Kick-off: inspection robot for indoor switchgear rooms

Our substation crews drive out to unmanned switchgear and relay rooms only to read dials, feel for hot joints and sniff for leaking gas. We want a battery robot that patrols these rooms, raises its cameras to each instrument and sends home the readings. Our own workshop will build 60 a year, and the crews will service them with hand tools and catalogue spares.

What it must do:
- Look squarely at instruments with their centres from 0.7 to 1.5 m above the floor. Glass fronts glare when seen from below.
- See both rows of an aisle without turning the chassis, in visible light and in infrared.
- Take another 1.5 kg of sensors beside the cameras later on.
- Measure SF6, temperature and humidity.

Where it works:
- Aisles are 1.0 m wide and it must turn round in them. Open cubicle doors leave 450 mm to pass.
- Cable ducts cross the aisles, so it travels no higher than 800 mm.
- Floors have 1:12 ramps and trench covers that stand 4 mm proud. Position codes are already stuck to the floor along each row.
- Patrol speed is at least 0.8 m/s.
- The lifting table between storeys takes 70 kg.

Power: 48 V, five hours at an average of 150 W. The existing docks have two contacts 55 mm above the floor.

Safety: people work in these rooms. It must slow down and stop for them, stop on touch at the front, and have emergency stops within reach from front and rear. The cameras must not sink when power fails. After an emergency stop one person must be able to push the robot aside and lower the cameras. No loose cable may catch on a door handle.

Cost: EUR 15,000 of parts for each robot, and no more than EUR 20,000 of tooling in the first year.

Processes and suppliers are open.

---

**Up to 1.5 m from a 1 m aisle**

The memo wants 0.8 m of lens travel from a machine that travels under 800 mm. A telescopic mast could do it. From the floor plate to the head it may stand about 570 mm closed, so with 150 mm of overlap it needs a base and two moving sections. But it takes the middle of the body, where the battery should lie, and its cables must follow the whole stroke.

A single arm loses on length. With its pivot at 354 mm and the lens 121 mm above its end, reaching 1.5 m at 82° takes (1,500 - 475)/sin 82° = 1,035 mm. Folded, that is longer than the aisle is wide.

So I take two equal links that fold over each other. At equal angles the head rises straight up. 518 mm each would reach 1.5 m. I go to 619 mm, 65 pitches of the chain inside, about the length of the body. From 6 to 82° the lens then travels from 604 to 1,701 mm. Below about 3.5° the wrist would meet the shoulder, so the range ends at 6°. The price is an elbow that stands about 140 mm behind the tail.

**Torque for an elbow without a motor**

A drive for these torques is 110 mm across and 130 long. At the elbow its 3 kg or so would add 3 × 9.81 × 0.619 = 18 N m to the shoulder and stick out sideways. Both big drives therefore sit in a pedestal under the deck, as two copies of one module: frameless 1.25 N m motor, 100:1 strain wave reducer rated at 87 N m, spring-applied brake, encoders and board. Roller chains carry the torque up.

The elbow's drive stands on the chassis, so it sets the upper link's angle to the floor, and the shoulder carries only weights at the elbow. I estimate 8.9 kg beyond the elbow, including 2 kg of options.

- Shoulder: with half the lower link, 10.9 × 9.81 × 0.619 = 66 N m. The 12:24 chain makes 150 N m available.
- Elbow: 8.9 × 9.81 × 0.619 = 54 N m, against a rated 70.
- Wrist: 10 N m holds 5.7 kg at 178 mm. The head's centre lies about 120 mm from the axis, so that is enough even when it leans. A size 14 reducer and a flat motor fit inside the drum and the wrist block beside it.

At the current limits the shoulder chain pulls 200/0.0487 = 4.1 kN and breaks at 17.8. The duplex chain in the link pulls 85/0.0214 = 4.0 kN and breaks at 16.9. The link's bearing under the shoulder sprocket bears 6.55 kN at rest. Chains stretch, so shoulder and elbow each have an encoder on the joint itself.

The lower link is a box of 58 × 44 mm with a screwed cover. The chain loop sets its size: it is 51 mm high in a space of 52. Bending is only 66 N m/9,700 mm³ = 7 MPa. Links and pedestal are milled from 6061. In steel the two 15 mm pedestal plates alone would add over 3 kg, and 70 kg is the limit. The shoulder and elbow shafts are 42CrMo4.

Shoulder and elbow have padded hard stops 2 to 3° beyond their range. A third stop, a steel block on the pedestal, limits the upper link's angle to the floor.

**Six wheels on a kinked floor**

Two driven wheels turn the robot on the spot, and casters carry the ends. If all were fixed to the frame, the foot of a 1:12 ramp would leave the drive wheels hanging: the front casters touch 168 mm ahead and the rear ones 227 behind, so the gap is 14 × 227/395 = 8 mm. I put each drive wheel and its rear caster on a rocking arm, with a spring that moves load to the drive wheel. About 350 of 620 N then rests on the two drive wheels.

The ramp takes 620/12 = 52 N plus rolling drag, about 2.5 N m a wheel. The 200 W gearmotors give 11. At 140 rpm a 150 mm tyre runs 1.1 m/s.

The frame is laser-cut S235, welded: floor 5 mm, sides 3, tail 4. The arms are milled aluminium, so that bearing seat and pivot hole come from one set-up.

**A head that never unwinds**

A wound cable would need a pan stop and an unwinding move during patrol. A capsule slip ring in the hollow neck carries power, CAN and Ethernet, so pan is endless. Turning 5.7 kg at 0.1 m radius up to 60°/s in 0.2 s takes 0.3 N m. The gearmotor and its 18:54 gears give 3.

Tilt must hold without power. A single-start worm with a lead angle of 3.8° locks by friction and saves a brake. One hollow shaft carries both pods, with the zoom camera in one and the thermal core in the other, so they stay aligned.

**Shell, wiring and building**

There are sixteen different painted plastic covers. Even at EUR 5,000 a mould they would cost EUR 80,000, four times the tooling budget. I print them in PA12 and paint them. Side panels are bent aluminium. One servo board design serves all five arm and head axes.

Cables enter the lower link at its tail, lie behind a sheet that parts them from the chain, and pass through the hollow elbow shaft and the wrist tube. They end in round plugs that fit these bores.

Motors, reducers, brakes, bearings, chains, casters, cameras, battery and sensors are bought. The gas sensor hangs under the floor plate, since SF6 gathers low. A scanner behind the brow sees about 135° ahead. Drop sensors look through the same slit.

The two rear sensors beside the dock contacts look out 97 mm above the floor and miss what is at elbow height. Even at 0.2 m/s, the limit in reverse, the elbow could pin someone against a cubicle, and so it could as the arm folds. A third one, sunk into the slope of the tail cover, therefore looks up at 26° behind the elbow and stops wheels and arm. Its axis reaches 390 mm, the height of the folded elbow, about 100 mm behind it, and the elbow stays 15° off that axis. Its place and reach are to be tested, also at the dock and in a turn across the aisle, where a cubicle comes within 66 mm of the elbow and must not stop the robot.

Assembly starts with the welded frame, then rocking arms and battery tray. The pedestal goes in complete with lower link and chains. Electronics, upper link and the bench-built head follow, and covers come last. For service the fuses lie behind the tail cover, the battery slides out rearward behind a door, a wheel comes off sideways behind its panel, and each chain has a turnbuckle.

**Against the memo**

- Lens height: met, 604 to 1,701 mm for 700 to 1,500.
- Both rows, visible and infrared: met, with endless pan.
- 1.5 kg of options: missed. The torque is there, as 2 kg is in the figures above, but the head needs a mount and a plug for them beside the cameras. Their place has to be worked out, and so has what the wrist's fuse and the slip ring can still feed.
- Air: a sensor for SF6, temperature and humidity is fitted; its SF6 threshold and the effect of the robot's heat are to be tested.
- Turning in 1.0 m: met. The elbow's corner sweeps a circle of 867 mm.
- Width: met, 392 mm over the panel screws, of 450.
- Travel height: met, 660 mm fully folded, of 800.
- Ramp: missed, as the robot could tip backward on it in the worst arm pose. Torque and arm travel are enough, though a crest takes about 3° of the 3.5° that the arms can swing up. The 4 mm edge takes about 85 N at the front casters, more with ballast, against 0.6 × 350 = 210 N of grip; load shifts as it climbs, so this is to be tested.
- Speed: met, 1.1 m/s against 0.8.
- Mass: 60 to 63 kg by estimate before ballast and options, to be weighed.
- Five hours at 150 W from 48 V: met with a new pack. Its 960 Wh would last only 4.8 h if the robot headed home at 25%, so it heads home at 15%: 0.85 × 960/150 = 5.4 h, with 0.3 h left to 10%. Worn below 5 × 150/(0.85 × 960) = 92% it misses five hours, so it must be larger or replaced by then. What a worn pack still gives is to be tested.
- Dock: contacts at 55 mm, met. The folded elbow reaches about 140 mm further back, 390 mm above the floor, so at a dock close to a wall the arm must be raised first.
- Floor codes: a lit reader looks down midway between the drive wheels; reading at patrol speed is to be tested.
- People: scanner, slow approach, front safety edge, the sensor behind the elbow and two stop buttons are there; stopping is to be tested. The buttons lie 250 mm from the front and 30 mm from the tail, within reach, though one must stoop to about 0.3 m. The scanner still needs a safety rating, and the elbow, which swings sideways in a turn, a sensor on each side.
- Power failure: met. The elbow's 0.8 N m brake holds 80 N m through the reducer, against 54; the shoulder's holds 160 against 66, the wrist's 30 against 7.
- Pushing aside and lowering: a hold-to-run button frees the wheels and a key lowers the arm, both to be tested. Both need a live battery. At 82° the weight gives only 66 × cos 82° = 9 N m; whether that turns the reducer backward has to be worked out.
- Cables: met, none runs outside the arm.
- Cost: not costed. Printed covers, the repeated drive module and the shared servo board serve it. Before release, parts must be summed against EUR 15,000, tooling against EUR 20,000, and workshop hours for 60 a year.
- Hand tools and catalogue spares: met for battery, fuses and casters. Bearings are pressed in and the boards are our own, so their exchange must be planned.

Three weak spots of arm and head stay open. In the worst arm pose I estimate only 30 N left on the front casters. A ramp or a push at the head could then tip the robot backward, so the nose needs ballast, to be worked out for both. At 63 kg and 1.5 kg of options the lifting table leaves 5.5 kg for it; if that is too little, the arm's stops must bar the pose and still let the lens reach 1.5 m. With the upper link below level, only the controller keeps the head off the front pod; the stop block must bar that range, or the pod carry a buffer. Wrist and tilt have no hard stops and need them.

The model below has none of these changes, nor the mount and plug for the options, the rated scanner and the elbow's side sensors. It can't be released without them.

design.py (build123d, millimetres) builds the pieces and their assembly, and ends with product, the parts list, where each made piece names the folder of its shop programs. Its other words: bodies: what moves as one, the first standing still; joins: how the copies of a body hold; joints: a tree, each at 0 in the pose drawn; stops: copies that meet at the end of a range; couples: gears, screws, belts and cables; rolls: how it runs on the floor; springs: their two ends; cables: drawn only; order: each copy with the way it comes from, and how far; show: about six seconds of the product at work; along: threaded on before the wire is fixed; yearly: how many are made in a year; spec: the ratings, loads, sizes and flows of such a product; drives: what moves each axis; tools: tool points with their payload; unit: two parts of one bought reducer or screw. Part 1 of 5:

FILE: design.py
"""Indoor switchgear inspection robot: differential drive, two-link lift arm, pan-tilt head with two camera pods."""
import math
from collections import namedtuple
from functools import cache

from build123d import *


CUT = Mode.SUBTRACT
LEAD_IN = 0.5  # on bores, seats and shaft ends
EDGE_BREAK, GROOVE_BREAK = 0.3, 0.2  # on the cut edges that a hand meets
DOWEL_PLAY = 0.02  # a pair of dowels is tight in one piece and slides in the other
SEAM = 0.3  # between covers
PLAY = 0.05  # off a spigot, or a seat that is glued
TIGHT = 0.01  # N7: the seats of the bearings' outer rings; a journal drawn at the size of its inner ring is k5
BONDED = 0.02  # on the seat of an outer ring that goes in with retaining compound

# ---------------------------------------------------------------- axes
Chain = namedtuple("Chain", "pitch seat tip plate tooth width rows thread")  # roller seat's radius, tooth tip over the pitch circle, plate height, tooth width, width over the pins, turnbuckle's thread
DRIVE_CHAIN = Chain(12.7, 4.35, 3, 11.8, 7.2, 17, (0,), 8)  # ISO 606 08B-1
LINK_CHAIN = Chain(9.525, 3.3, 2.2, 8.2, 5.2, 23.8, (-5.12, 5.12), 6)  # ISO 606 06B-2
LINK = 65 * LINK_CHAIN.pitch
SHOULDER_Y, SHOULDER_Z = -254, 354
LOWER_ANGLE, UPPER_ANGLE = 10.3, 8.4
LIFT_LOW, LIFT_HIGH = 6, 82  # both links: 1100 of lift
UPPER_LOW, STOP_MARGIN = 2 * LIFT_LOW - LIFT_HIGH, 2  # the upper link hangs lowest when it is folded on a raised lower link
TILT_UP, TILT_ANGLE = 121, 3.5  # wrist axis to tilt axis; the pods look up
AXLE_Y, WHEEL_R = -40, 75

# ---------------------------------------------------------------- body
HALF = 195
BLACK_WALL, BLUE_WALL, PROUD = 4, 3, 1.5  # the black covers stand proud of the blue
LEDGE_Z, SKIRT_Z = 78, 33
TOP_Z, TOP_RISE = 311, 0.1  # side decks: height at y = 0, and rise toward the tail
CORNER, BAND_IN, FACET_IN = (HALF, -265), (160, -294), (80, -329)
TAIL_CORNER, TAIL_EDGE = (HALF, 227), (140, 252)  # the tail's flat
NOSE_R = 24
CREASE = ((-219, 230), (227, 254))  # y, z of the crease along the side
BAND_EDGE = ((189, -252), (134, 131))  # x, y of the top's outer edge
RIM_EDGE = (90, 160)  # where the top ends
DECK_OUTLINE = [(155.6, -300), (117, -21), (138, 0), (114, 143), (50, 148)]
GROOVES = (9.5, 20, 30)  # from the band's inner edge
GROOVE_W, GROOVE_DEPTH = 4.5, 2
LAMP_Z, LAMP_SLOTS = 161, (124, 106, 86)
SPINE_HALF, SPINE_Z, SPINE_REAR = 86, 333, 88
PROW_SIDE, PROW_TIP, PROW_R, CHIN_Z = -334, -348, 27, 122
NOSE_SEAM, EDGE_SEAM, TAIL_SEAM = -196, 0, 168  # covers are split to fit the printer
ARCH_Y, ARCH_Z, ARCH_R = -218, (203, 211), 36  # the black cover's opening round the side panel
DECK_LUG_W, DECK_LUG_H, DECK_LUG_REACH = 10, 10, 14  # on the nose, under the front of the deck's spine
FRONT_LEDGES, REAR_LEDGES, DECK_LEDGE_W = [(-180, -147), (-103, -25)], [(15, 120)], 8  # from and to y on the edge covers; the stop button lies between the front two
VENT_Y, VENT_PITCH, VENT_COUNT = (110, 138), 13, 16
SLOT_HALF, SLOT_REAR, TROUGH_REAR, BAY_X = 24, -140, -60, 63
PANEL_T, PANEL_X, PANEL_SKIRT, PANEL_TOP = 2, 188, 194, 190.7
PANEL_Y, PANEL_Z = (ARCH_Y + SEAM, 224.5), (SKIRT_Z, 67, 78, 186, 197, 218)
HATCH_Y, HATCH_Z, HATCH_L, HATCH_H, SOCKET_Z = 143, 122, 82, 70, 100
LOUVRE_Y, LOUVRE_Z, LOUVRE_H, SLATS = (-168, -114, -84), 132, 94, 8
LOUVRE_DISH = (8, 2.5)  # the crescent that slopes down to the slats: width and depth
PANEL_SCREWS = [(119, 53), (-139, 53)]
BAND_SCREWS = [(119, 234), (-87, 228), (-165, 225)]
SPINE_SCREW, STAY_SCREW, CORNER_SCREW = (-224, 302), (-321, 276), (36, 90)
POD_HALF, POD_WALL, POD_TOP, BROW_Z = 81, 3, 440, 398
POD_PROFILE = [(-248, SPINE_Z), (-321, SPINE_Z), (-333, 392), (-346, BROW_Z), (-346, POD_TOP), (-335, POD_TOP)]
POD_SLOTS = [((-259, 334), (-301, 390)), ((-271, 334), (-300, 372)), ((-283, 334), (-301, 359))]
RECESS, RECESS_DEPTH = ((57, 380), (46, 370)), 7  # half width and top of the mouth and of the floor
BROW_SIDE, BROW_TIP, BROW_R, BROW_SCREWS = -353, -357, 6.5, [(-341, 431), (-341, 406)]
BUTTON_Z, BUTTON_D = 419, 19
POD_FEET = [(71, -300), (71, -270)]
SCANNER_AT, SCANNER_Z, SCANNER_SHELF, SLIT_HALF = (0, -309), 422, 2.5, 72  # its beam leaves 27 lower, through a slit under the brow
DROP_LENS, DROP_AIM, DROP_L = (53, -333, 404.5), (45, 8), 16  # the front drop sensors look through the same slit, so far down and outward
STOP_BOSS_AT, STOP_BOSS_D, STOP_BOSS_Z = (109, -125), 40, 316  # the front stop button's, on the right side deck
CARRIER_T, CARRIER_Y, CARRIER_FOOT = 3, (-266, -306, -346), 40
EDGE_R, EDGE_Y, EDGE_Z, EDGE_D, EDGE_SWEEP = 480, -362, 64, 31, 22.5  # the safety edge leads brow and button by 20

# ---------------------------------------------------------------- frame and running gear
FLOOR_Z, FLOOR_T, PLATE_T, TRAY_T = 70, 5, 3, 4  # trays and tail plate hold a full diameter of M4 thread
FLOOR_TOP = FLOOR_Z + FLOOR_T
FRAME_X, FRAME_Y, FRAME_Z = 180, (-245, 221), (36, 243)
TRAY_Z, SHELF_Z = 121, 248  # upper faces of the battery tray and the top tray
SHIM_T = 1  # the trays go in with this much air a side, and are shimmed
TRAY_X = FRAME_X - SHIM_T
Caster = namedtuple("Caster", "r trail height width plate")
FRONT_CASTER, REAR_CASTER, CASTER_HOLES = Caster(37.5, 24, 100, 25, 60), Caster(25, 20, FLOOR_Z, 20, 56), 44
FRONT_CASTERS, REAR_CASTERS = [(-115, -232), (115, -232)], [(-130, 167), (130, 167)]  # in towers on the floor plate; on the swing arms
TOWER_HALF, TOWER_W, CASTER_OPENING = 46, 64, 96
SPRING_AHEAD, SPRING_FOOT, SPRING_D, SPRING_WIRE = 55, 51, 20, 2  # on a swing arm's nose, from the axle and the ground
SPRING_COILS, SPRING_FREE = 13, 94  # 2.15 N/mm: 60 N as it stands, 81 and 24 N at the ends of the swing
ARM_X, ARM_T, ARM_BOSS, ARM_BELLY = 100, 24, 66, 12
PIVOT, PIVOT_D, PIVOT_X = (104, 20), 12, (125.1, 157)  # from the axle
SWING, SWING_PAD = (-3.5, 6), (16, 4)  # wheel up, wheel down; the foot or the crest of a 1:12 ramp takes 3
WHEEL_X, WHEEL_W, RIM_D, TYRE_BORE, HUB_X = 132, 40, 126, 123, 146
GEARBOX_PCD, WHEEL_PCD = 70, 42

# ---------------------------------------------------------------- pedestal and arm drives
PED_X, PED_Y = (46, 61), (-262, -142)
DRIVE_Y, DRIVE_CENTRES = -200, 169.7  # 45 pitches round 12 and 24 teeth
DRIVE_Z = SHOULDER_Z - math.sqrt(DRIVE_CENTRES ** 2 - (DRIVE_Y - SHOULDER_Y) ** 2)
CHAIN_X, LINK_CHAIN_X = 35.5, 3
TIE_BARS, PED_BOLTS, PED_DOWEL = [(-228, 278), (-226, 112)], (-250, -202, -154), -226
REDUCER_D, REDUCER_PCD, REDUCER_PILOT, OUTPUT_PCD = 110, 102, 86, 68  # size 25 strain wave unit
MOTOR_D, STATOR_D, SHIELD_PCD, BRAKE_PCD = 80, 69, 74.5, 48
DRIVE_X = 4  # from the middle plane to where the sizes along a drive start
FLANGE_X, MOTOR_X, SHIELD_X, BRAKE_X, BOARD_X, COVER_X = 48, 80, 124, 134, 161, 179  # the parts on the board's back clear the brake's screws
BOARD_STAND, COVER_SINK = BOARD_X - BRAKE_X, 2
SPROCKET_PCD, SPROCKET_PILOT, SPROCKET_HUB, SPROCKET_FACE, STOP_R = 68, 51, 83, 40, 33.5
DRIVE_TEETH, SHOULDER_TEETH, LINK_TEETH = 12, 24, 14
CHAIN_ANGLE = math.degrees(math.atan2(SHOULDER_Z - DRIVE_Z, SHOULDER_Y - DRIVE_Y))
BUCKLE_HALF, ELBOW_BUCKLE, SHOULDER_BUCKLE = 25, 89, 108  # from its drive the one travels 55 to 121, the other 46 to 113; teeth would meet them at 45, and at 124 or 114
BOARD, BOARD_HOLES = (64, 40, 1.6), (56, 32)

# ---------------------------------------------------------------- arm
DRUM_R, CAP_D, CAP_T, CAP_PCD, CAP_PILOT = 42, 52, 3, 42, 34
LOWER_HALF, LOWER_X, LOWER_WALL, LOWER_TAPER = 29, 22, 3, 62
LID_T, LIP_X, DIVIDER_T = 3, -10, 1  # link covers; the inner face of the lower one, and the sheet between cables and chain
ELBOW_PAD, ELBOW_STOP_R, ELBOW_STOP_PIN, ELBOW_STOP_PAD = 27, 26, 10, 13
LOWER_SCREWS = (90, 220, 350, 480)
UPPER_HALF, UPPER_X, UPPER_WALL, DRUM_X, UPPER_TAPER = 28, (-55, -23), 6, -61, 50
UPPER_SCREWS, DRUM_SCREW = (22, 188, 354, 520), (39, 22)
LINK_GROOVES, LINK_GROOVE_DEPTH = (6.5, 9.5), 0.5  # from the edge
BLOCK_R, BLOCK_TOP, BLOCK_X = 31, 42, (-22, 20)
BLOCK_HOLES = ((-9, 34), (-9, 13))  # x, and height over the wrist axis
BLOCK_NOTCH = (-4, 12, 5, 2)  # in its top, at the drum: from and to behind the axis, length, depth
NECK_D, NECK_BORE, NECK_SEAT = 30, 14, 12
WRIST_PCD, WRIST_OUT_PCD, WRIST_BRAKE_PCD = 66, 30, 55  # size 14 strain wave unit

# ---------------------------------------------------------------- head, about the point where pan and tilt axes cross
HEAD_HALF, HEAD_WALL, HEAD_REAR, HEAD_SEAM = 55, 3, 83, -1
HEAD_ROWS = [(HEAD_HALF, -92, 54), (43, -96, 54.5), (0, -98.5, 56)]  # x, front, half height
HEAD_R, HEAD_GROOVES = 20, (25, 31.5, 38)
CHEEK_X, CHEEK_Y, CHEEK_HALF, CHEEK_BOSS = (46, 59), -82, 46, (45, 43)
BEZEL_X, BEZEL_HALF, BEZEL_Y = (63, 151), 36, (-75, -63)
SHELL_X, SHELL_HALF, SHELL_Y, SHELL_WALL, SHELL_R = (63, 154), 38.5, (-72, 74), 2.3, 24  # its heel swings at 76 about the tilt axis; the wrist drum lies at 79
SHELL_HOOD = 9  # its lip slants forward toward the outside
LENS_X, LENS_D, THERMAL_X, THERMAL_D = 108.5, 45, 104, 29
FILL_X, FILL_PITCH, MIC_X = 77, 8.5, 141
FILL_SCREWS = [(FILL_X, z) for z in (-16, 16)]
BASE_Z, BASE_Y = (-51, -32), (-52, 78)
PAN_MODULE, PAN_TEETH, PINION_TEETH, PAN_GEAR_Z = 1, 54, 18, (-31, -26)
WORM_MODULE, WORM_TEETH, WORM_D, WORM_X = 0.8, 60, 12, 26
TILT_SHAFT_X, SLED_T, POD_SIDE_T = 63, 3, 1.5
PAN_BACKLASH = 0.06
PINION_Y = -PAN_MODULE * (PAN_TEETH + PINION_TEETH) / 2
WORM_Z = (WORM_MODULE * WORM_TEETH + WORM_D) / 2

PITCH = {2: 0.4, 2.5: 0.45, 3: 0.5, 4: 0.7, 5: 0.8, 6: 1, 8: 1.25}  # ISO metric coarse
CLEAR = {2: 2.4, 2.5: 2.9, 3: 3.4, 4: 4.5, 5: 5.5, 6: 6.6, 8: 9}  # ISO 273 medium
TAPPING_PILOT = 2.3


# ================================================================ places
def polar(r, angle):
    return r * math.cos(math.radians(angle)), r * math.sin(math.radians(angle))


def facing(at, way, x=None):
    """A place whose z points along way."""
    return Location(Plane(at, x_dir=x, z_dir=way) if x else Plane(at, z_dir=way))


def across(y, z, angle=0, side=1, x=0):
    """A place on an axis across the robot: its z points along x (or -x), its x rearward, turned up by angle."""
    return facing((x, y, z), (side, 0, 0), (0, *polar(1, angle)))


def spots(points, z, way=1):
    """Places at height z that look up (way 1) or down (-1)."""
    return [facing((*p, z), (0, 0, way), (1, 0, 0)) for p in points]


def circle_of(pcd, count, start=0):
    return [polar(pcd / 2, start + 360 * k / count) for k in range(count)]


def corners(length, width, at=(0, 0)):
    return [(at[0] + i * length / 2, at[1] + j * width / 2) for i in (-1, 1) for j in (-1, 1)]


def pair(at, dx, dy):
    return [(at[0] - dx, at[1] - dy), (at[0] + dx, at[1] + dy)]


def both(points):
    return [(s * p[0], *p[1:]) for s in (-1, 1) for p in points]


def whole(half):
    """A symmetric outline from its right half."""
    return [*half, *[(-x, *rest) for x, *rest in reversed(half) if x]]


def on_line(line, at):
    (a, u), (b, v) = line
    return u + (v - u) * (at - a) / (b - a)


SIDES = (-1, 1)
UP, DOWN, FRONT, REAR, RIGHT, LEFT = (0, 0, 1), (0, 0, -1), (0, -1, 0), (0, 1, 0), (1, 0, 0), (-1, 0, 0)
LOWER = across(SHOULDER_Y, SHOULDER_Z, LOWER_ANGLE)
_, ELBOW_Y, ELBOW_Z = (LOWER * Pos(LINK, 0)).position
UPPER = across(ELBOW_Y, ELBOW_Z, 180 - UPPER_ANGLE)
DRUM = UPPER * Pos(LINK, 0)
_, WRIST_Y, WRIST_Z = DRUM.position
WRIST = across(WRIST_Y, WRIST_Z)
HEAD = Pos(0, WRIST_Y, WRIST_Z + TILT_UP)
TILT = HEAD * Rot(-TILT_ANGLE, 0, 0)
BAND_WAY = (Vector(*CORNER) - Vector(*BAND_IN)).normalized()
BAND = Plane((*BAND_IN, 0), x_dir=BAND_WAY, z_dir=BAND_WAY.cross(Vector(UP)))  # the ribbed corner's front: y is up, z out


# ================================================================ features
def outline(points, radius=0):
    """A polygon; a third number at a corner, or radius for all, rounds it."""
    with BuildSketch() as sketch:
        turn = sum(a[0] * b[1] - a[1] * b[0] for a, b in zip(points, [*points[1:], points[0]]))
        Polygon(*[p[:2] for p in (points if turn > 0 else points[::-1])], align=None)
        for p in points:
            if r := (p[2] if len(p) > 2 else radius):
                fillet(sketch.vertices().sort_by_distance((*p[:2], 0))[0], r)
    return sketch.sketch


def oblong(x0, x1, y0, y1, radius=0):
    return outline([(x0, y0), (x1, y0), (x1, y1), (x0, y1)], radius)


def disc(d, at=(0, 0)):
    return Face(Wire.make_circle(d / 2)).moved(Pos(*at))


def slot(a, b, width):
    with BuildSketch() as sketch:
        with Locations(((a[0] + b[0]) / 2, (a[1] + b[1]) / 2)):
            SlotCenterToCenter(math.dist(a, b), width, rotation=math.degrees(math.atan2(b[1] - a[1], b[0] - a[0])))
    return sketch.sketch


def belt_line(r1, r2, centres):
    """The outline round two circles, the second on +x."""
    lean = math.degrees(math.acos((r1 - r2) / centres))
    a, b = Vector(polar(r1, lean)), Vector(polar(r2, lean)) + Vector(centres, 0)
    with BuildSketch() as sketch:
        with BuildLine():
            Line(b, a)
            ThreePointArc(a, (-r1, 0), (a.X, -a.Y))
            Line((a.X, -a.Y), (b.X, -b.Y))
            ThreePointArc((b.X, -b.Y), (centres + r2, 0), b)
        make_face()
    return sketch.sketch


def prism(sketch, z0, z1, mode=Mode.ADD, plane=Plane.XY):
    """Extrudes a sketch on the plane from z0 to z1."""
    return extrude(sketch.moved(plane.offset(z0).location), z1 - z0, dir=plane.z_dir, mode=mode)


def brick(x0, x1, y0, y1, z0, z1, mode=Mode.ADD):
    (x0, x1), (y0, y1), (z0, z1) = sorted((x0, x1)), sorted((y0, y1)), sorted((z0, z1))
    add(Solid.make_box(x1 - x0, y1 - y0, z1 - z0, Plane((x0, y0, z0))), mode=mode)


def rod(d, z0, z1, mode=Mode.ADD):
    add(Solid.make_cylinder(d / 2, abs(z1 - z0), Plane.XY.offset(min(z0, z1))), mode=mode)


def tube(outer, inner, z0, z1, mode=Mode.ADD):
    turned([(inner, z0), (outer, z0), (outer, z1), (inner, z1)], mode)


def turned(profile, mode=Mode.ADD):
    """Revolves (diameter, z) corners about z; a third number chamfers that corner."""
    corner, points = [Vector(p[0] / 2, 0, p[1]) for p in profile], []
    for k, p in enumerate(profile):
        near = (corner[k - 1], corner[(k + 1) % len(corner)])
        points += [corner[k] + (q - corner[k]).normalized() * p[2] for q in near] if len(p) > 2 else [corner[k]]
    add(Solid.revolve(Face(Wire.make_polygon(points)), 360, Axis.Z), mode=mode)


def drilled(places, d, depth):
    with Locations(*places):
        rod(d, -depth, 0, CUT)


def tapped(places, d, depth, through=False):
    """Thread at its major diameter; a blind one is drilled three pitches deeper."""
    core, bottom = d - PITCH[d], -depth - 3 * PITCH[d]
    with Locations(*places):
        turned([(0, 0), (d, 0), (d, -depth), *([(0, -depth)] if through else [(core, -depth), (core, bottom), (0, bottom)])], CUT)


def counterbored(places, d, depth, head_d, head_depth):
    with Locations(*places):
        turned([(0, 0), (head_d, 0), (head_d, -head_depth), (CLEAR[d], -head_depth), (CLEAR[d], -depth), (0, -depth)], CUT)


def countersunk(places, d, depth):
    """For ISO 10642."""
    with Locations(*places):
        turned([(0, 0), (2.24 * d, 0), (CLEAR[d], (CLEAR[d] - 2.24 * d) / 2), (CLEAR[d], -depth), (0, -depth)], CUT)


def seat(places, d, depth):
    """A bore with a lead-in."""
    with Locations(*places):
        turned([(0, 0), (d + 2 * LEAD_IN, 0), (d, -LEAD_IN), (d, -depth), (0, -depth)], CUT)


def folded(path, thickness, radius):
    """The section of a bent sheet: path is one face, and the metal lies to its left."""
    points = [Vector(p) for p in path]
    ways = [(b - a).normalized() for a, b in zip(points, points[1:])]
    lefts = [Vector(-w.Y, w.X) for w in ways]
    face, other = [path[0]], [tuple(points[0] + lefts[0] * thickness)[:2]]
    for k in range(1, len(path) - 1):
        turns_left = ways[k - 1].cross(ways[k]).Z > 0
        mitre = (lefts[k - 1] + lefts[k]) * (thickness / (1 + lefts[k - 1].dot(lefts[k])))
        face.append((*path[k], radius + thickness * turns_left))
        other.append((*tuple(points[k] + mitre)[:2], radius + thickness * (not turns_left)))
    return outline([*face, path[-1], tuple(points[-1] + lefts[-1] * thickness)[:2], *other[::-1]])


def mirrored(piece):
    with BuildPart() as part:
        add(piece)
        mirror(about=Plane.YZ, mode=Mode.REPLACE)
    return part.part


PLAN_XZ = Plane((0, 0, 0), x_dir=RIGHT, z_dir=FRONT)  # sketch x, z; its own z is -y


# ================================================================ standard parts
HEADS = {  # across, high, socket
    "ISO4762": {2: (3.8, 2, 1.5), 2.5: (4.5, 2.5, 2), 3: (5.5, 3, 2.5), 4: (7, 4, 3), 5: (8.5, 5, 4), 6: (10, 6, 5), 8: (13, 8, 6)},
    "ISO7380": {2.5: (4.7, 1.4, 1.5), 3: (5.7, 1.65, 2), 4: (7.6, 2.2, 2.5), 5: (9.5, 2.75, 3)},
    "TAPPING": {2.2: (4.2, 1.8, 1.5), 2.9: (5.5, 2.4, 2)}}
BEARINGS = {"6004": (20, 42, 12), "6203": (17, 40, 12), "6204": (20, 47, 14), "6904": (20, 37, 9), "6805": (25, 37, 7), "6806": (30, 42, 7),
            "6804": (20, 32, 7), "6802": (15, 24, 5), "625": (5, 16, 5), "MR128": (8, 12, 3.5)}
CLIP_GROOVE, CLIP_T, CLIP_BACK = {12: 11.5, 20: 19}, {12: 1, 20: 1.2}, {12: 1.8, 20: 2.6}  # DIN 471; a groove is 0.1 wider than its ring
KEYS = {14: (5, 3), 20: (6, 3.5)}  # DIN 6885: width, and depth in the shaft


def hexagon(across_flats):
    return outline(circle_of(across_flats / math.cos(math.radians(30)), 6))


@cache
def make_screw(kind):
    standard, size = kind.split()
    d, length = (float(v) for v in size.lstrip("M").split("x"))
    shank = [(0, -length), (d, -length, 0.1 * d)]
    with BuildPart() as part:
        if standard == "ISO10642":
            turned([*shank, (d, -0.62 * d), (2.24 * d, 0), (0, 0)])
            top, socket, deep = 0, 0.65 * d, 0.4 * d
        elif standard == "ISO4026":
            turned([*shank, (d, 0), (0, 0)])
            top, socket, deep = 0, 0.5 * d, 1.5
        else:
            head, top, socket = HEADS[standard][d]
            crown = [(head, top, 0.1 * top)] if standard == "ISO4762" else [(head, 0.25 * top), (0.8 * head, 0.7 * top), (0.52 * head, top)]
            if standard == "TAPPING":
                shank = [(0, -length), (0.2 * d, -length), (d, 0.8 * d - length)]
            turned([*shank, (d, 0), (head, 0), *crown, (0, top)])
            deep = 0.55 * top
        prism(hexagon(socket), top - deep, top, CUT)
    return part.part


@cache
def make_ring(outer, inner, length, start=0):
    with BuildPart() as part:
        tube(outer, inner, start, start + length)
    return part.part


@cache
def make_pin(d, length, start=0):
    with BuildPart() as part:
        turned([(0, start), (d, start, 0.1 * d), (d, start + length, 0.1 * d), (0, start + length)])
    return part.part


def make_inner_ring(number):
    bore, outside, width = BEARINGS[number]
    return make_ring(bore + 0.32 * (outside - bore), bore, width)


@cache
def make_outer_ring(number):
    bore, outside, width = BEARINGS[number]
    race = bore + 0.32 * (outside - bore) + 0.5
    with BuildPart() as part:
        turned([(race, 0), (outside, 0, 0.3), (outside, width, 0.3), (race, width)])
    return part.part


@cache
def make_nut(d, across_flats, height):
    with BuildPart() as part:
        prism(hexagon(across_flats), 0, height)
        rod(d, 0, height, CUT)
    return part.part


@cache
def make_hex_spacer(length, stud):
    """M2.5, with a stud below and a thread above."""
    with BuildPart() as part:
        prism(hexagon(4.5), 0, length)
        rod(2.5, -stud, 0)
        rod(2.5, length - 5, length, CUT)
    return part.part


@cache
def make_circlip(shaft):
    groove, back = CLIP_GROOVE[shaft], CLIP_BACK[shaft]
    with BuildPart() as part:
        prism(disc(groove + 1.5 * back, (back / 4, 0)) - disc(groove), 0, CLIP_T[shaft])
        brick(-shaft, 0, -1, 1, 0, CLIP_T[shaft], CUT)
    return part.part


def make_grommet(hole, bore, wall):
    """Its collar lies on z = 0, its lip catches behind the wall."""
    with BuildPart() as part:
        turned([(bore, 1, 0.4), (1.15 * hole, 1), (1.15 * hole, 0), (hole, 0), (hole, -wall), (1.09 * hole, -wall), (hole, -wall - 1.5), (bore, -wall - 1.5)])
    return part.part


CLIP_LIFT = 4  # of the cables over a clip's foot


@cache
def make_cable_clip():
    """Ties two cables of 3 that run along x."""
    cables = (-1.6, CLIP_LIFT), (1.6, CLIP_LIFT)
    with BuildPart() as part:
        prism(oblong(-5, 5, -5, 5, 1), 0, 2.2)
        prism(slot(*cables, 5.4) - slot(*cables, 3.2), -2, 2, plane=Plane.YZ)
    return part.part


SADDLE_LIFT = 6


@cache
def make_cable_saddle():
    """Ties a cable of 6 that runs along x."""
    with BuildPart() as part:
        prism(oblong(-10, 10, -5, 5, 1), 0, 2.5)
        prism(disc(8.6, (0, SADDLE_LIFT)) - disc(6.2, (0, SADDLE_LIFT)), -2, 2, plane=Plane.YZ)
    return part.part


def key_shape(shaft, length):
    return slot((0, (KEYS[shaft][0] - length) / 2), (0, (length - KEYS[shaft][0]) / 2), KEYS[shaft][0])


@cache
def make_key(shaft, length):
    """Lies on the +x side of a shaft along z."""
    width, depth = KEYS[shaft]
    with BuildPart() as part:
        prism(key_shape(shaft, length), shaft / 2 - depth, shaft / 2 - depth + width, plane=Plane.YZ)
    return part.part


TWO_KEYS = [Rot(0, 0, 0), Rot(0, 0, 180)]  # the arm's hubs are short, so each has two


def keyseat(shaft, length, z, sides=SIDES):
    for s in sides:
        prism(key_shape(shaft, length).moved(Pos(0, z)), *sorted((s * (shaft / 2 - KEYS[shaft][1]), s * shaft)), CUT, Plane.YZ)


def keyway_top(shaft):
    width, depth = KEYS[shaft]
    return shaft / 2 - depth + width + 0.3


def keyed_bore(shaft, z0, z1, sides=SIDES):
    rod(shaft, z0, z1, CUT)
    for s in sides:
        brick(0, s * keyway_top(shaft), -KEYS[shaft][0] / 2, KEYS[shaft][0] / 2, z0, z1, CUT)


def pitch_radius(chain, teeth):
    return chain.pitch / 2 / math.sin(math.pi / teeth)


def sprocket_outline(chain, teeth):
    """ISO 606: a seat for each roller, and straight flanks."""
    r, open_by = pitch_radius(chain, teeth), 26
    dx, dy = polar(chain.seat, 90 + open_by)
    run = Vector(polar(1, open_by))
    start = Vector(r + dx, dy)
    tip = start + run * (math.sqrt(start.dot(run) ** 2 + (r + chain.tip) ** 2 - start.length ** 2) - start.dot(run))
    edges = []
    for k in range(teeth):
        def at(x, y, turn=k):
            return Vector(x, y).rotate(Axis.Z, 360 * turn / teeth)

        edges += [Edge.make_line(at(tip.X, -tip.Y), at(start.X, -start.Y)),
                  Edge.make_three_point_arc(at(start.X, -start.Y), at(r - chain.seat, 0), at(start.X, start.Y)),
                  Edge.make_line(at(start.X, start.Y), at(tip.X, tip.Y)),
                  Edge.make_three_point_arc(at(tip.X, tip.Y), at(r + chain.tip, 0, k + 0.5), at(tip.X, -tip.Y, k + 1))]
    return Face(Wire(edges))


@cache
def make_sprocket(chain, teeth, hub, z0, z1):
    """Finished-bore sprocket for a shaft of 20; its teeth lie about z = 0."""
    with BuildPart() as part:
        for row in chain.rows:
            prism(sprocket_outline(chain, teeth), row - chain.tooth / 2, row + chain.tooth / 2)
        turned([(0, z0), (25, z0), (hub, z0 + 1), (hub, z1 - 1), (25, z1), (0, z1)])
        keyed_bore(20, z0, z1)
    return part.part


@cache
def make_chain(chain, first, second, centres, along):
    """Its turnbuckle sits in the run on +y, so far from the first wheel, and is turned by a tommy bar."""
    r1, r2, half, wide, d = pitch_radius(chain, first), pitch_radius(chain, second), chain.plate / 2, chain.width / 2, chain.thread
    buckle = Rot(0, 0, math.degrees(math.asin((r2 - r1) / centres))) * facing((along, r1, 0), RIGHT, UP)
    with BuildPart() as part:
        prism(belt_line(r1 + half, r2 + half, centres) - belt_line(r1 - half, r2 - half, centres), -wide, wide)
        for row in chain.rows:
            prism(belt_line(r1 + chain.tip + PLAY, r2 + chain.tip + PLAY, centres), row - chain.tooth / 2 - 0.3, row + chain.tooth / 2 + 0.3, CUT)
        with Locations(buckle):
            brick(-wide - 1, wide + 1, -half - 1, half + 1, -17, 17, CUT)
            for s in SIDES:
                brick(-wide, wide, 0.1 - half, half - 0.1, s * 16.5, s * BUCKLE_HALF)
                rod(chain.plate, s * 10.5, s * 13.5)  # lock ring
            rod(d, -17, 17)
            rod(chain.plate, -10, 10)
        drilled([buckle * Rot(0, 0, 60 * k) * facing((half, 0, 4 * k), RIGHT) for k in (-1, 0, 1)], 2.5, chain.plate)
    return part.part


def gear_outline(module, teeth, backlash):
    """Involute teeth of 20 degrees; a tooth lies on +x."""
    r, pressure = module * teeth / 2, math.radians(20)
    base, root, tip = r * math.cos(pressure), r - 1.25 * module, r + module

    def half_angle(radius):
        roll = math.acos(min(base / radius, 1))
        return math.degrees((math.pi * module / 2 - backlash) / (2 * r) + math.tan(pressure) - pressure - math.tan(roll) + roll)

    low = max(base, root)
    radii, edges = (low, (low + tip) / 2, tip), []
    for k in range(teeth):
        mid, step = 360 * k / teeth, 360 / teeth
        up, down = ([polar(q, mid + s * half_angle(q)) for q in radii] for s in SIDES)
        edges += [Edge.make_three_point_arc(*up), Edge.make_line(up[2], down[2]), Edge.make_three_point_arc(*down[::-1])]
        gap = [polar(root, mid + half_angle(low)), polar(root, mid + step - half_angle(low))]
        run = [down[0], *gap, polar(low, mid + step - half_angle(low))] if low > root else gap
        edges += [Edge.make_line(a, b) for a, b in zip(run, run[1:])]
    return Face(Wire(edges))


def board_outline(length, width, holes, hole_d, corner=2):
    with BuildPart() as part:
        prism(oblong(-length / 2, length / 2, -width / 2, width / 2, corner), 0, BOARD[2])
        drilled(spots(holes, BOARD[2]), hole_d, BOARD[2])
    return part.part


# ================================================================ body skin
def top_z(y):
    return TOP_Z + TOP_RISE * y


def through_points(a, b, c, inset):
    """The plane through three points, looking up, lowered by inset."""
    normal = (Vector(b) - Vector(a)).cross(Vector(c) - Vector(a))
    return Plane(a, z_dir=normal if normal.Z > 0 else -normal).offset(-inset)


@cache
def side_facet(inset):
    """What lies outside the twisted facet between the crease and the top band."""
    sections = []
    for y in (-270, 262):
        low, high = Vector(HALF, y, on_line(CREASE, y)), Vector(on_line([p[::-1] for p in BAND_EDGE], y), y, top_z(y))
        way = (high - low).normalized()
        out = Vector(way.Z, 0, -way.X)
        low, high = low - way * 70 - out * inset, high + way * 30 - out * inset
        sections.append(Wire.make_polygon([low, high, high + out * 90, low + out * 90]))
    return Solid.make_loft(sections, ruled=True)


@cache
def hull(inset):
    """The body without its spine, inset from the black covers' outside."""
    corner, band, rim = (*TAIL_CORNER, CREASE[1][1]), (*BAND_EDGE[1], top_z(BAND_EDGE[1][1])), (*RIM_EDGE, top_z(RIM_EDGE[1]))
    with BuildPart() as part:
        with BuildSketch(Plane.XY.offset(SKIRT_Z - inset)):
            add(outline(whole([FACET_IN, BAND_IN, CORNER, TAIL_CORNER, TAIL_EDGE])))
            if inset:
                offset(amount=-inset, kind=Kind.INTERSECTION)
        extrude(amount=330)
        split(bisect_by=Plane((0, 0, TOP_Z), z_dir=(0, -TOP_RISE, 1)).offset(-inset), keep=Keep.BOTTOM)
        fillet([e for e in part.faces().sort_by(Axis.Z)[-1].edges() if e.center().Y < CORNER[1]], NOSE_R - inset)
        split(bisect_by=through_points(rim, (0, *rim[1:]), (0, TAIL_EDGE[1], CREASE[1][1]), inset), keep=Keep.BOTTOM)
        for s in SIDES:
            split(bisect_by=through_points(*[(s * p[0], *p[1:]) for p in (corner, band, rim)], inset), keep=Keep.BOTTOM)
        add([side_facet(inset), side_facet(inset).mirror(Plane.YZ)], mode=CUT)
    return part.part


@cache
def spine(inset):
    """The raised middle with its prow and chin."""
    with BuildPart() as part:
        with BuildSketch(Plane.XY.offset(LEDGE_Z - 10)):
            add(outline(whole([(0, PROW_TIP), (SPINE_HALF, PROW_SIDE), (SPINE_HALF, SPINE_REAR + 40)])))
            if inset:
                offset(amount=-inset, kind=Kind.INTERSECTION)
        extrude(amount=SPINE_Z - inset - LEDGE_Z + 10)
        fillet([e for e in part.faces().sort_by(Axis.Z)[-1].edges() if e.center().Y < -300], PROW_R - inset)
        split(bisect_by=Plane((0, SPINE_REAR, SPINE_Z), z_dir=(0, 1, 1)).offset(-inset), keep=Keep.BOTTOM)
        split(bisect_by=through_points((0, PROW_TIP, CHIN_Z), (1, PROW_SIDE, LEDGE_Z + 2), (0, PROW_SIDE, LEDGE_Z + 2), -inset), keep=Keep.TOP)
        if not inset:
            rim = [e for e in part.edges() if abs(abs(e.center().X) - SPINE_HALF) < 0.01 and e.center().Y < SPINE_REAR and e.bounding_box().max.Z > SPINE_Z - 1]
            fillet([e for e in rim if e.geom_type == GeomType.LINE], 2.5)
    return part.part


def deck_plan(grow):
    with BuildSketch() as sketch:
        add(outline(whole([(DECK_OUTLINE[0][0], -380), *DECK_OUTLINE[:3], (*DECK_OUTLINE[3], 10), DECK_OUTLINE[4]])))
        offset(amount=grow, kind=Kind.INTERSECTION)
    return sketch.sketch


GUARD_HEEL = 9  # the chains run down toward the rear


def shoulder_bay(side):
    """Half length of the opening that a chain and its pedestal plate pass through."""
    return 55.5 if side > 0 else 32


@cache
def blue_shell():
    with BuildPart() as part:
        add([hull(PROUD), spine(0)])
        add(hull(PROUD + BLUE_WALL) + spine(BLUE_WALL), mode=CUT)
        prism(deck_plan(-SEAM / 2), LEDGE_Z, SPINE_Z + 1, Mode.INTERSECT)
        brick(-SLOT_HALF, SLOT_HALF, SHOULDER_Y - 50, SLOT_REAR, SPINE_Z - 15, SPINE_Z + 1, CUT)
        for s in SIDES:
            brick(0, s * BAY_X, SHOULDER_Y - shoulder_bay(s), SHOULDER_Y + shoulder_bay(s) + GUARD_HEEL, SPINE_Z - 15, SPINE_Z + 1, CUT)
    return part.part


def deck_zone(grow):
    return outline(whole([(BAY_X - 1 + grow, SHOULDER_Y - grow), (BAY_X - 1 + grow, NOSE_SEAM - grow), (HALF, NOSE_SEAM - grow), (HALF, 300)]))


NOSE_FEET, CARRIER_SCREWS = both([(125, -296)]), both([(18, -278), (160, -276)])
DECK_FEET, STOP_HOLE = both([(60, 155)]), 22.3  # IEC 60947-5-1, D22
GUARD_SCREWS = {s: [(s * (BAY_X + 7), SHOULDER_Y + dy) for dy in (-5, 15)] for s in SIDES}
CORNER_SCREWS = [facing((s * p.X, p.Y, p.Z), (s * BAND.z_dir.X, BAND.z_dir.Y, 0)) for s in SIDES for p in [BAND.from_local_coords(CORNER_SCREW)]]


@cache
def make_nose():
    with BuildPart() as part:
        add(blue_shell())
        prism(deck_zone(SEAM), LEDGE_Z, SPINE_Z + 1, CUT)
        with BuildPart(mode=Mode.PRIVATE) as tongue:  # reaches behind the ribbed corner and takes its screw
            prism(oblong(-14, 40, LEDGE_Z, 96), -14, -BLACK_WALL, plane=BAND)
            prism(oblong(-14, -5, LEDGE_Z, 96), -6, -1.5, plane=BAND)
            add(hull(BLACK_WALL), mode=Mode.INTERSECT)
        add([tongue.part, mirrored(tongue.part)])
        drilled([p * Pos(0, 0, -BLACK_WALL) for p in CORNER_SCREWS], TAPPING_PILOT, 9)
        with BuildPart(mode=Mode.PRIVATE) as feet:
            for x, y in NOSE_FEET:
                brick(x - 6, x + 6, y - 15, y + 6, LEDGE_Z, LEDGE_Z + 16)
            add(hull(PROUD + 1), mode=Mode.INTERSECT)
        add(feet.part)
        drilled(spots(NOSE_FEET, LEDGE_Z, -1), TAPPING_PILOT, 13)
        for s in SIDES:
            with Locations(across(*SPINE_SCREW, side=s)):
                rod(12, PED_X[1], SPINE_HALF - 1)
            counterbored([across(*SPINE_SCREW, side=s, x=s * SPINE_HALF)], 3, 30, 6.5, 1)
            counterbored([across(*STAY_SCREW, side=s, x=s * SPINE_HALF)], 3, BLUE_WALL, 6.5, 1)
            with Locations(*spots(GUARD_SCREWS[s], SPINE_Z)):
                rod(8, -10, -1)
            drilled(spots(GUARD_SCREWS[s], SPINE_Z), TAPPING_PILOT, 9)
        drilled(spots(both(POD_FEET), SPINE_Z), 3.4, 6)
        wall, under, root, tip = SPINE_HALF - BLUE_WALL, SPINE_Z - BLUE_WALL, NOSE_SEAM - DECK_LUG_REACH, NOSE_SEAM + DECK_LUG_REACH
        lug = outline([(root, under), (tip - 7, under), (tip, under - 7), (tip, under - DECK_LUG_H), (root, under - DECK_LUG_H)])
        for s in SIDES:  # lugs carry the deck's front clear of the chains; their ramps pick it up as the nose slides on
            brick(s * (wall - DECK_LUG_W), s * (wall + 1), root, NOSE_SEAM - SEAM, under - DECK_LUG_H, under + 1)
            prism(lug, *sorted((s * (wall - DECK_LUG_W), s * (wall - SEAM))), plane=Plane.YZ)
    return part.part


STAY_HALF, STAY_THREAD = SPINE_HALF - BLUE_WALL, 10


def make_nose_stay():
    """Braces the prow's two walls under the pod."""
    with BuildPart() as part:
        turned([(0, -STAY_HALF), (10, -STAY_HALF, LEAD_IN), (10, STAY_HALF, LEAD_IN), (0, STAY_HALF)])
        tapped([*spots([(0, 0)], STAY_HALF), *spots([(0, 0)], -STAY_HALF, -1)], 3, STAY_THREAD)
    return part.part


@cache
def make_deck():
    with BuildPart() as part:
        add(blue_shell())
        prism(deck_zone(0), LEDGE_Z, SPINE_Z + 1, Mode.INTERSECT)
        brick(-SLOT_HALF - BLUE_WALL, SLOT_HALF + BLUE_WALL, SLOT_REAR, TROUGH_REAR, SPINE_Z - 7, SPINE_Z - 1)  # a trough clears the link when it lies on its stop
        prism(outline([(SLOT_REAR, SPINE_Z - 4), (TROUGH_REAR, SPINE_Z), (SLOT_REAR, SPINE_Z)]), -SLOT_HALF, SLOT_HALF, CUT, Plane.YZ)
        vents = [(k - (VENT_COUNT - 1) / 2) * VENT_PITCH for k in range(VENT_COUNT)]
        prism(Sketch([slot((x, VENT_Y[0] + 3), (x, VENT_Y[1] - 3), 6).face() for x in vents]), 300, 330, CUT)
        for s in SIDES:  # lips that the nose laps over
            under = [(y, top_z(y) - PROUD - BLUE_WALL - drop) for y, drop in ((NOSE_SEAM - 8, 0.3), (NOSE_SEAM, 0.3), (NOSE_SEAM + 1, -1), (NOSE_SEAM + 10, -1), (NOSE_SEAM + 10, 2.5), (NOSE_SEAM - 8, 2.5))]
            prism(outline(under), *sorted((s * 95, s * 130)), plane=Plane.YZ)
        for x, y in DECK_FEET:  # legs under the tail cover
            leg = [(141, top_z(141) - 3), (146, top_z(146) - 3), (y - 7, SHELF_Z + 4), (y + 6, SHELF_Z + 4), (y + 6, SHELF_Z), (y - 14, SHELF_Z)]
            prism(outline(leg), x - 8, x + 8, plane=Plane.YZ)
        drilled(spots(DECK_FEET, SHELF_Z + 4), CLEAR[4], 4)
        foot, under = top_z(STOP_BOSS_AT[1]) - PROUD - BLUE_WALL - 2, STOP_BOSS_Z - BLACK_WALL
        with Locations(STOP_BOSS_AT):
            turned([(0, foot), (STOP_BOSS_D, foot), (STOP_BOSS_D, STOP_BOSS_Z, 2), (0, STOP_BOSS_Z)])
            rod(STOP_BOSS_D - 2 * BLUE_WALL, foot, under, CUT)
            rod(STOP_HOLE, under, STOP_BOSS_Z, CUT)
    return part.part


def tail_zone(grow):
    return outline(whole([(DECK_OUTLINE[3][0] - 4 + grow, 130), (TAIL_SEAM + grow, 225), (TAIL_SEAM + grow, 300)]))


def groove_line(k):
    """Where a groove of the ribbed band starts on the top, and where it turns down the front."""
    front = Vector(BAND_IN) + BAND_WAY * GROOVES[k]
    way = (Vector(DECK_OUTLINE[1]) - Vector(DECK_OUTLINE[0])).normalized()
    return tuple(front + way * (264 + 2.5 * k))[:2], tuple(front - way * 10)[:2]


@cache
def black_shell():
    with BuildPart() as part:
        add(hull(0))
        add(hull(BLACK_WALL), mode=CUT)
        prism(deck_plan(SEAM / 2), 0, SPINE_Z + 1, CUT)
        brick(-HALF - 1, HALF + 1, -380, CARRIER_Y[0] + SEAM, 0, LEDGE_Z + SEAM, CUT)
        arch = outline([(ARCH_Y, 0), (ARCH_Y, ARCH_Z[0], ARCH_R), (240, ARCH_Z[1]), (240, 0)])
        for s in SIDES:
            prism(arch, *sorted((s * (PANEL_X - 2.5), s * 200)), CUT, Plane.YZ)
    return part.part


@cache
def edge_cover():
    with BuildPart() as part:
        add(black_shell())
        prism(tail_zone(SEAM), 0, SPINE_Z, CUT)
        brick(-200, 0, -400, 400, 0, 400, CUT)
        for y, z in BAND_SCREWS:
            with Locations(across(y, z)):
                rod(11, FRAME_X + PLATE_T, HALF - 2)
            counterbored([across(y, z, x=HALF)], 3, 13, 6.2, 3)
    return part.part


def deck_ledges(rim, spans):
    """They slide under a straight run of the deck's rim, and back it against a leaning hand or a blow on the stop button."""
    section = outline([(-BLUE_WALL, -DECK_LEDGE_W), (-1.5, -DECK_LEDGE_W), (0, 3 - DECK_LEDGE_W), (0, SEAM), (1, SEAM), (1, DECK_LEDGE_W), (-BLUE_WALL, DECK_LEDGE_W)])  # up, outward
    drop = (PROUD + BLUE_WALL) * math.hypot(1, TOP_RISE)
    for span in spans:
        start, end = [Vector(on_line([p[::-1] for p in rim], y), y, top_z(y) - drop) for y in span]
        prism(section, 0, (end - start).length, plane=Plane(start, x_dir=(0, -TOP_RISE, 1), z_dir=end - start))


@cache
def make_edge_front_right():
    with BuildPart() as part:
        add(edge_cover())
        brick(0, 200, EDGE_SEAM, 300, 0, 400, CUT)
        with BuildPart(mode=Mode.PRIVATE) as grooves:
            for k in range(len(GROOVES)):
                prism(slot(*groove_line(k), GROOVE_W), 230, SPINE_Z)
            add(hull(GROOVE_DEPTH), mode=CUT)
        add(grooves.part, mode=CUT)
        for at, length in zip(GROOVES, LAMP_SLOTS):
            prism(slot((at, CORNER_SCREW[1] + 9), (at, 240), GROOVE_W), -GROOVE_DEPTH, 1, CUT, BAND)
            prism(slot((at, LAMP_Z - length / 2 + 2.5), (at, LAMP_Z + length / 2 - 2.5), 5), -BLACK_WALL - 0.5, 1, CUT, BAND)
        drilled(CORNER_SCREWS[1:], 3.2, BLACK_WALL + 0.5)
        drilled(CORNER_SCREWS[1:], 6, 0.5)
        deck_ledges(DECK_OUTLINE[:2], FRONT_LEDGES)
    return part.part


@cache
def make_edge_rear_right():
    with BuildPart() as part:
        add(edge_cover())
        brick(0, 200, -400, EDGE_SEAM, 0, 400, CUT)
        with BuildPart(mode=Mode.PRIVATE) as lap:  # bonded behind the front length
            add(hull(BLACK_WALL))
            brick(145, 200, EDGE_SEAM - 12, EDGE_SEAM + 12, 256, 400, Mode.INTERSECT)
            add(hull(BLACK_WALL + 2), mode=CUT)
        add(lap.part)
        deck_ledges(DECK_OUTLINE[2:4], REAR_LEDGES)
    return part.part


def make_edge_front_left():
    return mirrored(make_edge_front_right())


def make_edge_rear_left():
    return mirrored(make_edge_rear_right())


TAIL_Y, TAIL_FACE = TAIL_EDGE[1], FRAME_Y[1] + TRAY_T
DOOR_FACE = TAIL_FACE + TRAY_T
TAIL_SCREWS, DOOR_COVER_SCREWS = both([(125, 60)]), both([(122, 228)])
SONAR_REAR, ISOLATOR_AT, CONTACTS_AT = both([(80, 97)]), (-150, 185), (0, 55)
FAN_AT, SPEAKER_AT = (-55, 185), (55, 185)

TAIL_SLOPE = through_points((1, RIM_EDGE[1], top_z(RIM_EDGE[1])), (0, RIM_EDGE[1], top_z(RIM_EDGE[1])), (0, TAIL_Y, CREASE[1][1]), 0)
CONTROLS_Y, CONTROLS_X = 222, (110, 50, -110)  # stop button and key switch stand well out from under the arm
STOP_BUTTON, RELEASE_BUTTON, KEY_SWITCH = [facing((x, CONTROLS_Y, on_line(((RIM_EDGE[1], top_z(RIM_EDGE[1])), (TAIL_Y, CREASE[1][1])), CONTROLS_Y)), TAIL_SLOPE.z_dir, RIGHT) for x in CONTROLS_X]
STOP_BUTTONS = [STOP_BUTTON, Pos(*STOP_BOSS_AT, STOP_BOSS_Z)]
ELBOW_SENSOR_Y, ELBOW_SENSOR_L, ELBOW_SENSOR_SINK = 236, 30, 7
ELBOW_LOOK = (TAIL_SLOPE.z_dir + Vector(*REAR)).normalized()  # 26 degrees up: behind the folded elbow, and clear of it
ELBOW_SENSOR = facing(Vector(0, ELBOW_SENSOR_Y, on_line(((RIM_EDGE[1], top_z(RIM_EDGE[1])), (TAIL_Y, CREASE[1][1])), ELBOW_SENSOR_Y)) - ELBOW_LOOK * ELBOW_SENSOR_SINK, ELBOW_LOOK, RIGHT)


def on_tail(points, y):
    return [facing((x, y, z), REAR, RIGHT) for x, z in points]


@cache
def make_tail_cover():
    with BuildPart() as part:
        add(black_shell())
        prism(tail_zone(0), 0, SPINE_Z, Mode.INTERSECT)
        for points, face in ((TAIL_SCREWS, TAIL_FACE), (DOOR_COVER_SCREWS, DOOR_FACE)):
            with Locations(*on_tail(points, TAIL_Y)):
                rod(12, face - TAIL_Y, -2)
            counterbored(on_tail(points, TAIL_Y), 4, 30, 8.2, TAIL_Y - face - 4)
        drilled(on_tail(SONAR_REAR, TAIL_Y), 19, 6)
        drilled(on_tail([ISOLATOR_AT], TAIL_Y), 28, 20)
        drilled([STOP_BUTTON], STOP_HOLE, 6)
        drilled([RELEASE_BUTTON, KEY_SWITCH], BUTTON_D + 0.2, 6)
        with BuildPart(mode=Mode.PRIVATE) as cup:  # sinks the elbow's sensor into the slope
            with Locations(ELBOW_SENSOR):
                rod(30, -BLACK_WALL, 20)
            add(hull(GROOVE_DEPTH), mode=Mode.INTERSECT)
        add(cup.part)
        with Locations(ELBOW_SENSOR):
            rod(24, 0, 20, CUT)
        drilled([ELBOW_SENSOR], 12.4, 6)
        brick(-46, 46, TAIL_Y - 6, TAIL_Y, CONTACTS_AT[1] - 13, CONTACTS_AT[1] + 13, CUT)
        grille = [slot((x - 24, z + dz), (x + 24, z + dz), 4).face() for x, z in (FAN_AT, SPEAKER_AT) for dz in range(-24, 25, 8)]
        prism(Sketch(grille), -TAIL_Y, 6 - TAIL_Y, CUT, PLAN_XZ)
    return part.part


def louvre_outline(grow, shorter=0):
    front, throat, tips = LOUVRE_Y[0], LOUVRE_Y[1] - shorter, LOUVRE_Y[2] - shorter
    h = LOUVRE_H / 2
    with BuildSketch() as sketch:
        with BuildLine():
            ThreePointArc((tips, -h), (throat, 0), (tips, h))
            FilletPolyline((tips, h), (front, h), (front, -h), (tips, -h), radius=24)
        make_face()
        fillet(sketch.vertices().group_by(Axis.X)[-1], 1.5)
        if grow:
            offset(amount=grow)
    return sketch.sketch


def panel_section():
    x = (PANEL_SKIRT, PANEL_SKIRT, PANEL_X, PANEL_X, PANEL_TOP, PANEL_TOP)
    return list(zip(x, PANEL_Z))


def panel_cutouts(hatch):
    """Windows of a side panel, in y and z."""
    found = [louvre_outline(0).moved(Pos(0, LOUVRE_Z)), *[disc(CLEAR[4], p) for p in PANEL_SCREWS]]
    return found + [oblong(HATCH_Y - HATCH_L / 2, HATCH_Y + HATCH_L / 2, HATCH_Z - HATCH_H / 2, HATCH_Z + HATCH_H / 2, 7)] * hatch


def side_panel(hatch):
    with BuildPart() as part:
        prism(folded(panel_section(), PANEL_T, PANEL_T), -PANEL_Y[1], -PANEL_Y[0], plane=PLAN_XZ)
        for window in panel_cutouts(hatch):
            prism(window, FRAME_X, HALF, CUT, Plane.YZ)
    return part.part


def make_side_panel_right():
    return side_panel(False)


def make_side_panel_left():
    return mirrored(side_panel(True))


def make_louvre():
    """z is out from the panel's face."""
    pitch, (crescent, deep) = (LOUVRE_H - 6) / SLATS, LOUVRE_DISH
    with BuildPart() as part:
        prism(louvre_outline(-0.2), -4.5, 0)
        with BuildPart(mode=Mode.PRIVATE) as gaps:
            for k in range(SLATS):
                y = (k - (SLATS - 1) / 2) * pitch
                prism(outline([(y - 3, -5), (y + 3, -5), (y + pitch / 2 - 1, -3), (y + pitch / 2 - 1, 1), (y - pitch / 2 + 1, 1), (y - pitch / 2 + 1, -3)]), -180, -70, plane=Plane.YZ)
            prism(louvre_outline(-1.4, crescent), -5, 1, Mode.INTERSECT)
        prism(louvre_outline(1.5), -PANEL_T - 2, -PANEL_T)  # glued behind the panel
        add(Solid.make_loft([louvre_outline(-1.2, back).moved(Pos(0, 0, z)).face().outer_wire() for back, z in ((0, 0), (crescent, -deep))], ruled=True), mode=CUT)
        add(gaps.part, mode=CUT)
    return part.part


HATCH_MAGNETS, HATCH_NOTCH = corners(62, 50), (26, 13)


def make_hatch():
    """z is out from the panel's face, y down."""
    reach = FRAME_X + PLATE_T - PANEL_X
    with BuildPart() as part:
        prism(oblong(-HATCH_L / 2 + 0.6, HATCH_L / 2 - 0.6, -HATCH_H / 2 + 0.6, HATCH_H / 2 - 0.6, 6.4), reach, 0)
        prism(oblong(-HATCH_NOTCH[0] / 2, HATCH_NOTCH[0] / 2, -HATCH_H / 2 - 5, HATCH_NOTCH[1] - HATCH_H / 2, 5), reach, 0, CUT)  # finger notch
        prism(oblong(-20, 20, -17, 19, 9) - oblong(-18, 18, -15, 17, 7), -0.8, 0, CUT)
        drilled(spots(pair((0, 0), 0, HATCH_Z - SOCKET_Z), reach, -1), 22, 2.5)  # one clears the charging socket and the other undercuts the notch, either way up
        drilled(spots(HATCH_MAGNETS, reach, -1), 6.1, 3)
    return part.part


GUIDE_POSTS = [(GROOVES[1] - 2, y) for y in (-45, 45)]
GUIDE_BACK = -BLACK_WALL - 8


def make_light_guide():
    """x runs across the band, z out of it; the left one stands on its head."""
    with BuildPart() as part:
        prism(oblong(5, 34, -64, 64, 3), -BLACK_WALL - 2, -BLACK_WALL)
        for at, length in zip(GROOVES, LAMP_SLOTS):
            prism(slot((at, 2.5 - length / 2), (at, length / 2 - 2.5), 4.6), -BLACK_WALL, -1)
        with Locations(*GUIDE_POSTS):
            rod(6, GUIDE_BACK, -BLACK_WALL - 2)
        tapped(spots(GUIDE_POSTS, GUIDE_BACK, -1), 2, 5.5)
    return part.part


def pod_recess(inset):
    """The dished panel in the pod's front."""
    (y0, z0), (y1, z1) = POD_PROFILE[1:3]
    front = Plane((0, y0, z0), x_dir=RIGHT, z_dir=(0, z0 - z1, y1 - y0))
    rims = [oblong(-w - inset, w + inset, -30, top - z0 + inset, r + inset).moved(front.offset(depth - inset).location) for (w, top), r, depth in zip(RECESS, (10, 5), (0.5, -RECESS_DEPTH))]
    return Solid.make_loft([rim.face().outer_wire() for rim in rims], ruled=True)


@cache
def make_front_pod():
    with BuildPart() as part:
        prism(outline([*POD_PROFILE[:5], (*POD_PROFILE[5], 14)]), -POD_HALF, POD_HALF, plane=Plane.YZ)
        fillet([e for e in part.edges() if abs(e.center().X) > POD_HALF - 0.1 and -335 < e.center().Y < -320 and e.center().Z < 390], 2.5)
        inside = [(-230, SPINE_Z - 1), (-317.5, SPINE_Z - 1), (-330.5, 394), (-343, 400), (-350, 400), (-350, POD_TOP - POD_WALL), (-230, POD_TOP - POD_WALL)]
        room = prism(outline(inside), POD_WALL - POD_HALF, POD_HALF - POD_WALL, Mode.PRIVATE, Plane.YZ)
        add(room - pod_recess(2), mode=CUT)
        add(pod_recess(0), mode=CUT)
        brick(-SLIT_HALF, SLIT_HALF, BROW_SIDE, SCANNER_AT[1], POD_PROFILE[2][1], BROW_Z + 3, CUT)  # the scanner's slit
        for x, y in both(POD_FEET):
            brick(x - 4 * math.copysign(1, x), math.copysign(POD_HALF - 1, x), y - 4, y + 4, SPINE_Z, SPINE_Z + 10)
        drilled(spots(both(POD_FEET), SPINE_Z, -1), TAPPING_PILOT, 8)
        for s in SIDES:
            for a, b in POD_SLOTS:
                prism(slot(a, b, 3.5), *sorted((s * (POD_HALF - 1.8), s * (POD_HALF + 1))), CUT, Plane.YZ)
            drilled([across(y, z, side=s, x=s * POD_HALF) for y, z in BROW_SCREWS], 2.5, POD_WALL)
    return part.part


BUTTON, BUTTON_L = facing((0, BROW_TIP + 2.5, BUTTON_Z), FRONT, RIGHT), 15
SCANNER_THREADS = pair((0, 0), 12, 14)
SCANNER_SCREWS = [(SCANNER_AT[0] + x, SCANNER_AT[1] + y) for x, y in SCANNER_THREADS]

DROP_HOLES, DROP_PAD = pair((0, 0), 11, 0), 6.5
FRONT_DROPS = [Pos(*lens) * Rot(0, 0, s * DROP_AIM[1]) * Rot(DROP_AIM[0] - 90, 0, 0) * Pos(0, 0, DROP_L) for s, lens in zip(SIDES, both([DROP_LENS]))]


def make_brow():
    back, inner = POD_PROFILE[3][0] - SEAM, POD_HALF - POD_WALL - 0.1
    with BuildPart() as part:
        prism(outline(whole([(0, BROW_TIP, 30), (POD_HALF, BROW_SIDE, BROW_R), (POD_HALF, back)])), BROW_Z, POD_TOP)
        chamfer([e for e in part.edges().filter_by(Plane.XY) if abs(e.center().Y - back) > 0.01], 1.5)
        prism(outline([(0, BROW_TIP + 6.5), (60, BROW_SIDE + 2), (60, back + 1), (-60, back + 1), (-60, BROW_SIDE + 2)]), BROW_Z + 4, POD_TOP - 4, CUT)
        front, rear, shelf = SCANNER_AT[1] - 19, SCANNER_AT[1] + 20, SCANNER_Z + SCANNER_SHELF
        brick(-20, 20, front, rear, SCANNER_Z, shelf)  # the scanner's shelf, on two ribs
        for s in SIDES:
            prism(outline([(BROW_SIDE, SCANNER_Z), (rear, SCANNER_Z), (rear, shelf), (front - 10, POD_TOP - 3.5), (BROW_SIDE, POD_TOP - 3.5)]), *sorted((s * 17, s * 20)), plane=Plane.YZ)
        drilled(spots(SCANNER_SCREWS, shelf), CLEAR[2.5], SCANNER_SHELF)
        for s, sensor in zip(SIDES, FRONT_DROPS):  # a pad for each drop sensor
            brick(s * (DROP_LENS[0] - 12), s * (DROP_LENS[0] + 12), BROW_SIDE + 1, DROP_LENS[1] + 1, POD_TOP - 9, POD_TOP - 3.5)
            with Locations(sensor):
                brick(-15, 15, -22, 4, 0, DROP_PAD)
        drilled([sensor * p for sensor in FRONT_DROPS for p in spots(DROP_HOLES, 0, -1)], 4, DROP_PAD)
        for s in SIDES:  # lugs
            brick(s * (inner - 8), s * inner, back - 2, back + 9.5, 401.5, 435.5)
            drilled([across(y, z, side=s, x=s * inner) for y, z in BROW_SCREWS], 1.7, 7)
        with Locations(BUTTON):
            turned([(0, 4), (28, 4), (23, 0), (BUTTON_D + 0.2, 0), (BUTTON_D + 0.2, -4), (28, -4), (28, -14), (0, -14)], CUT)
    return part.part


def plate_crown(side):
    """Radius of a pedestal plate round the shoulder axis."""
    return 46 if side > 0 else 26
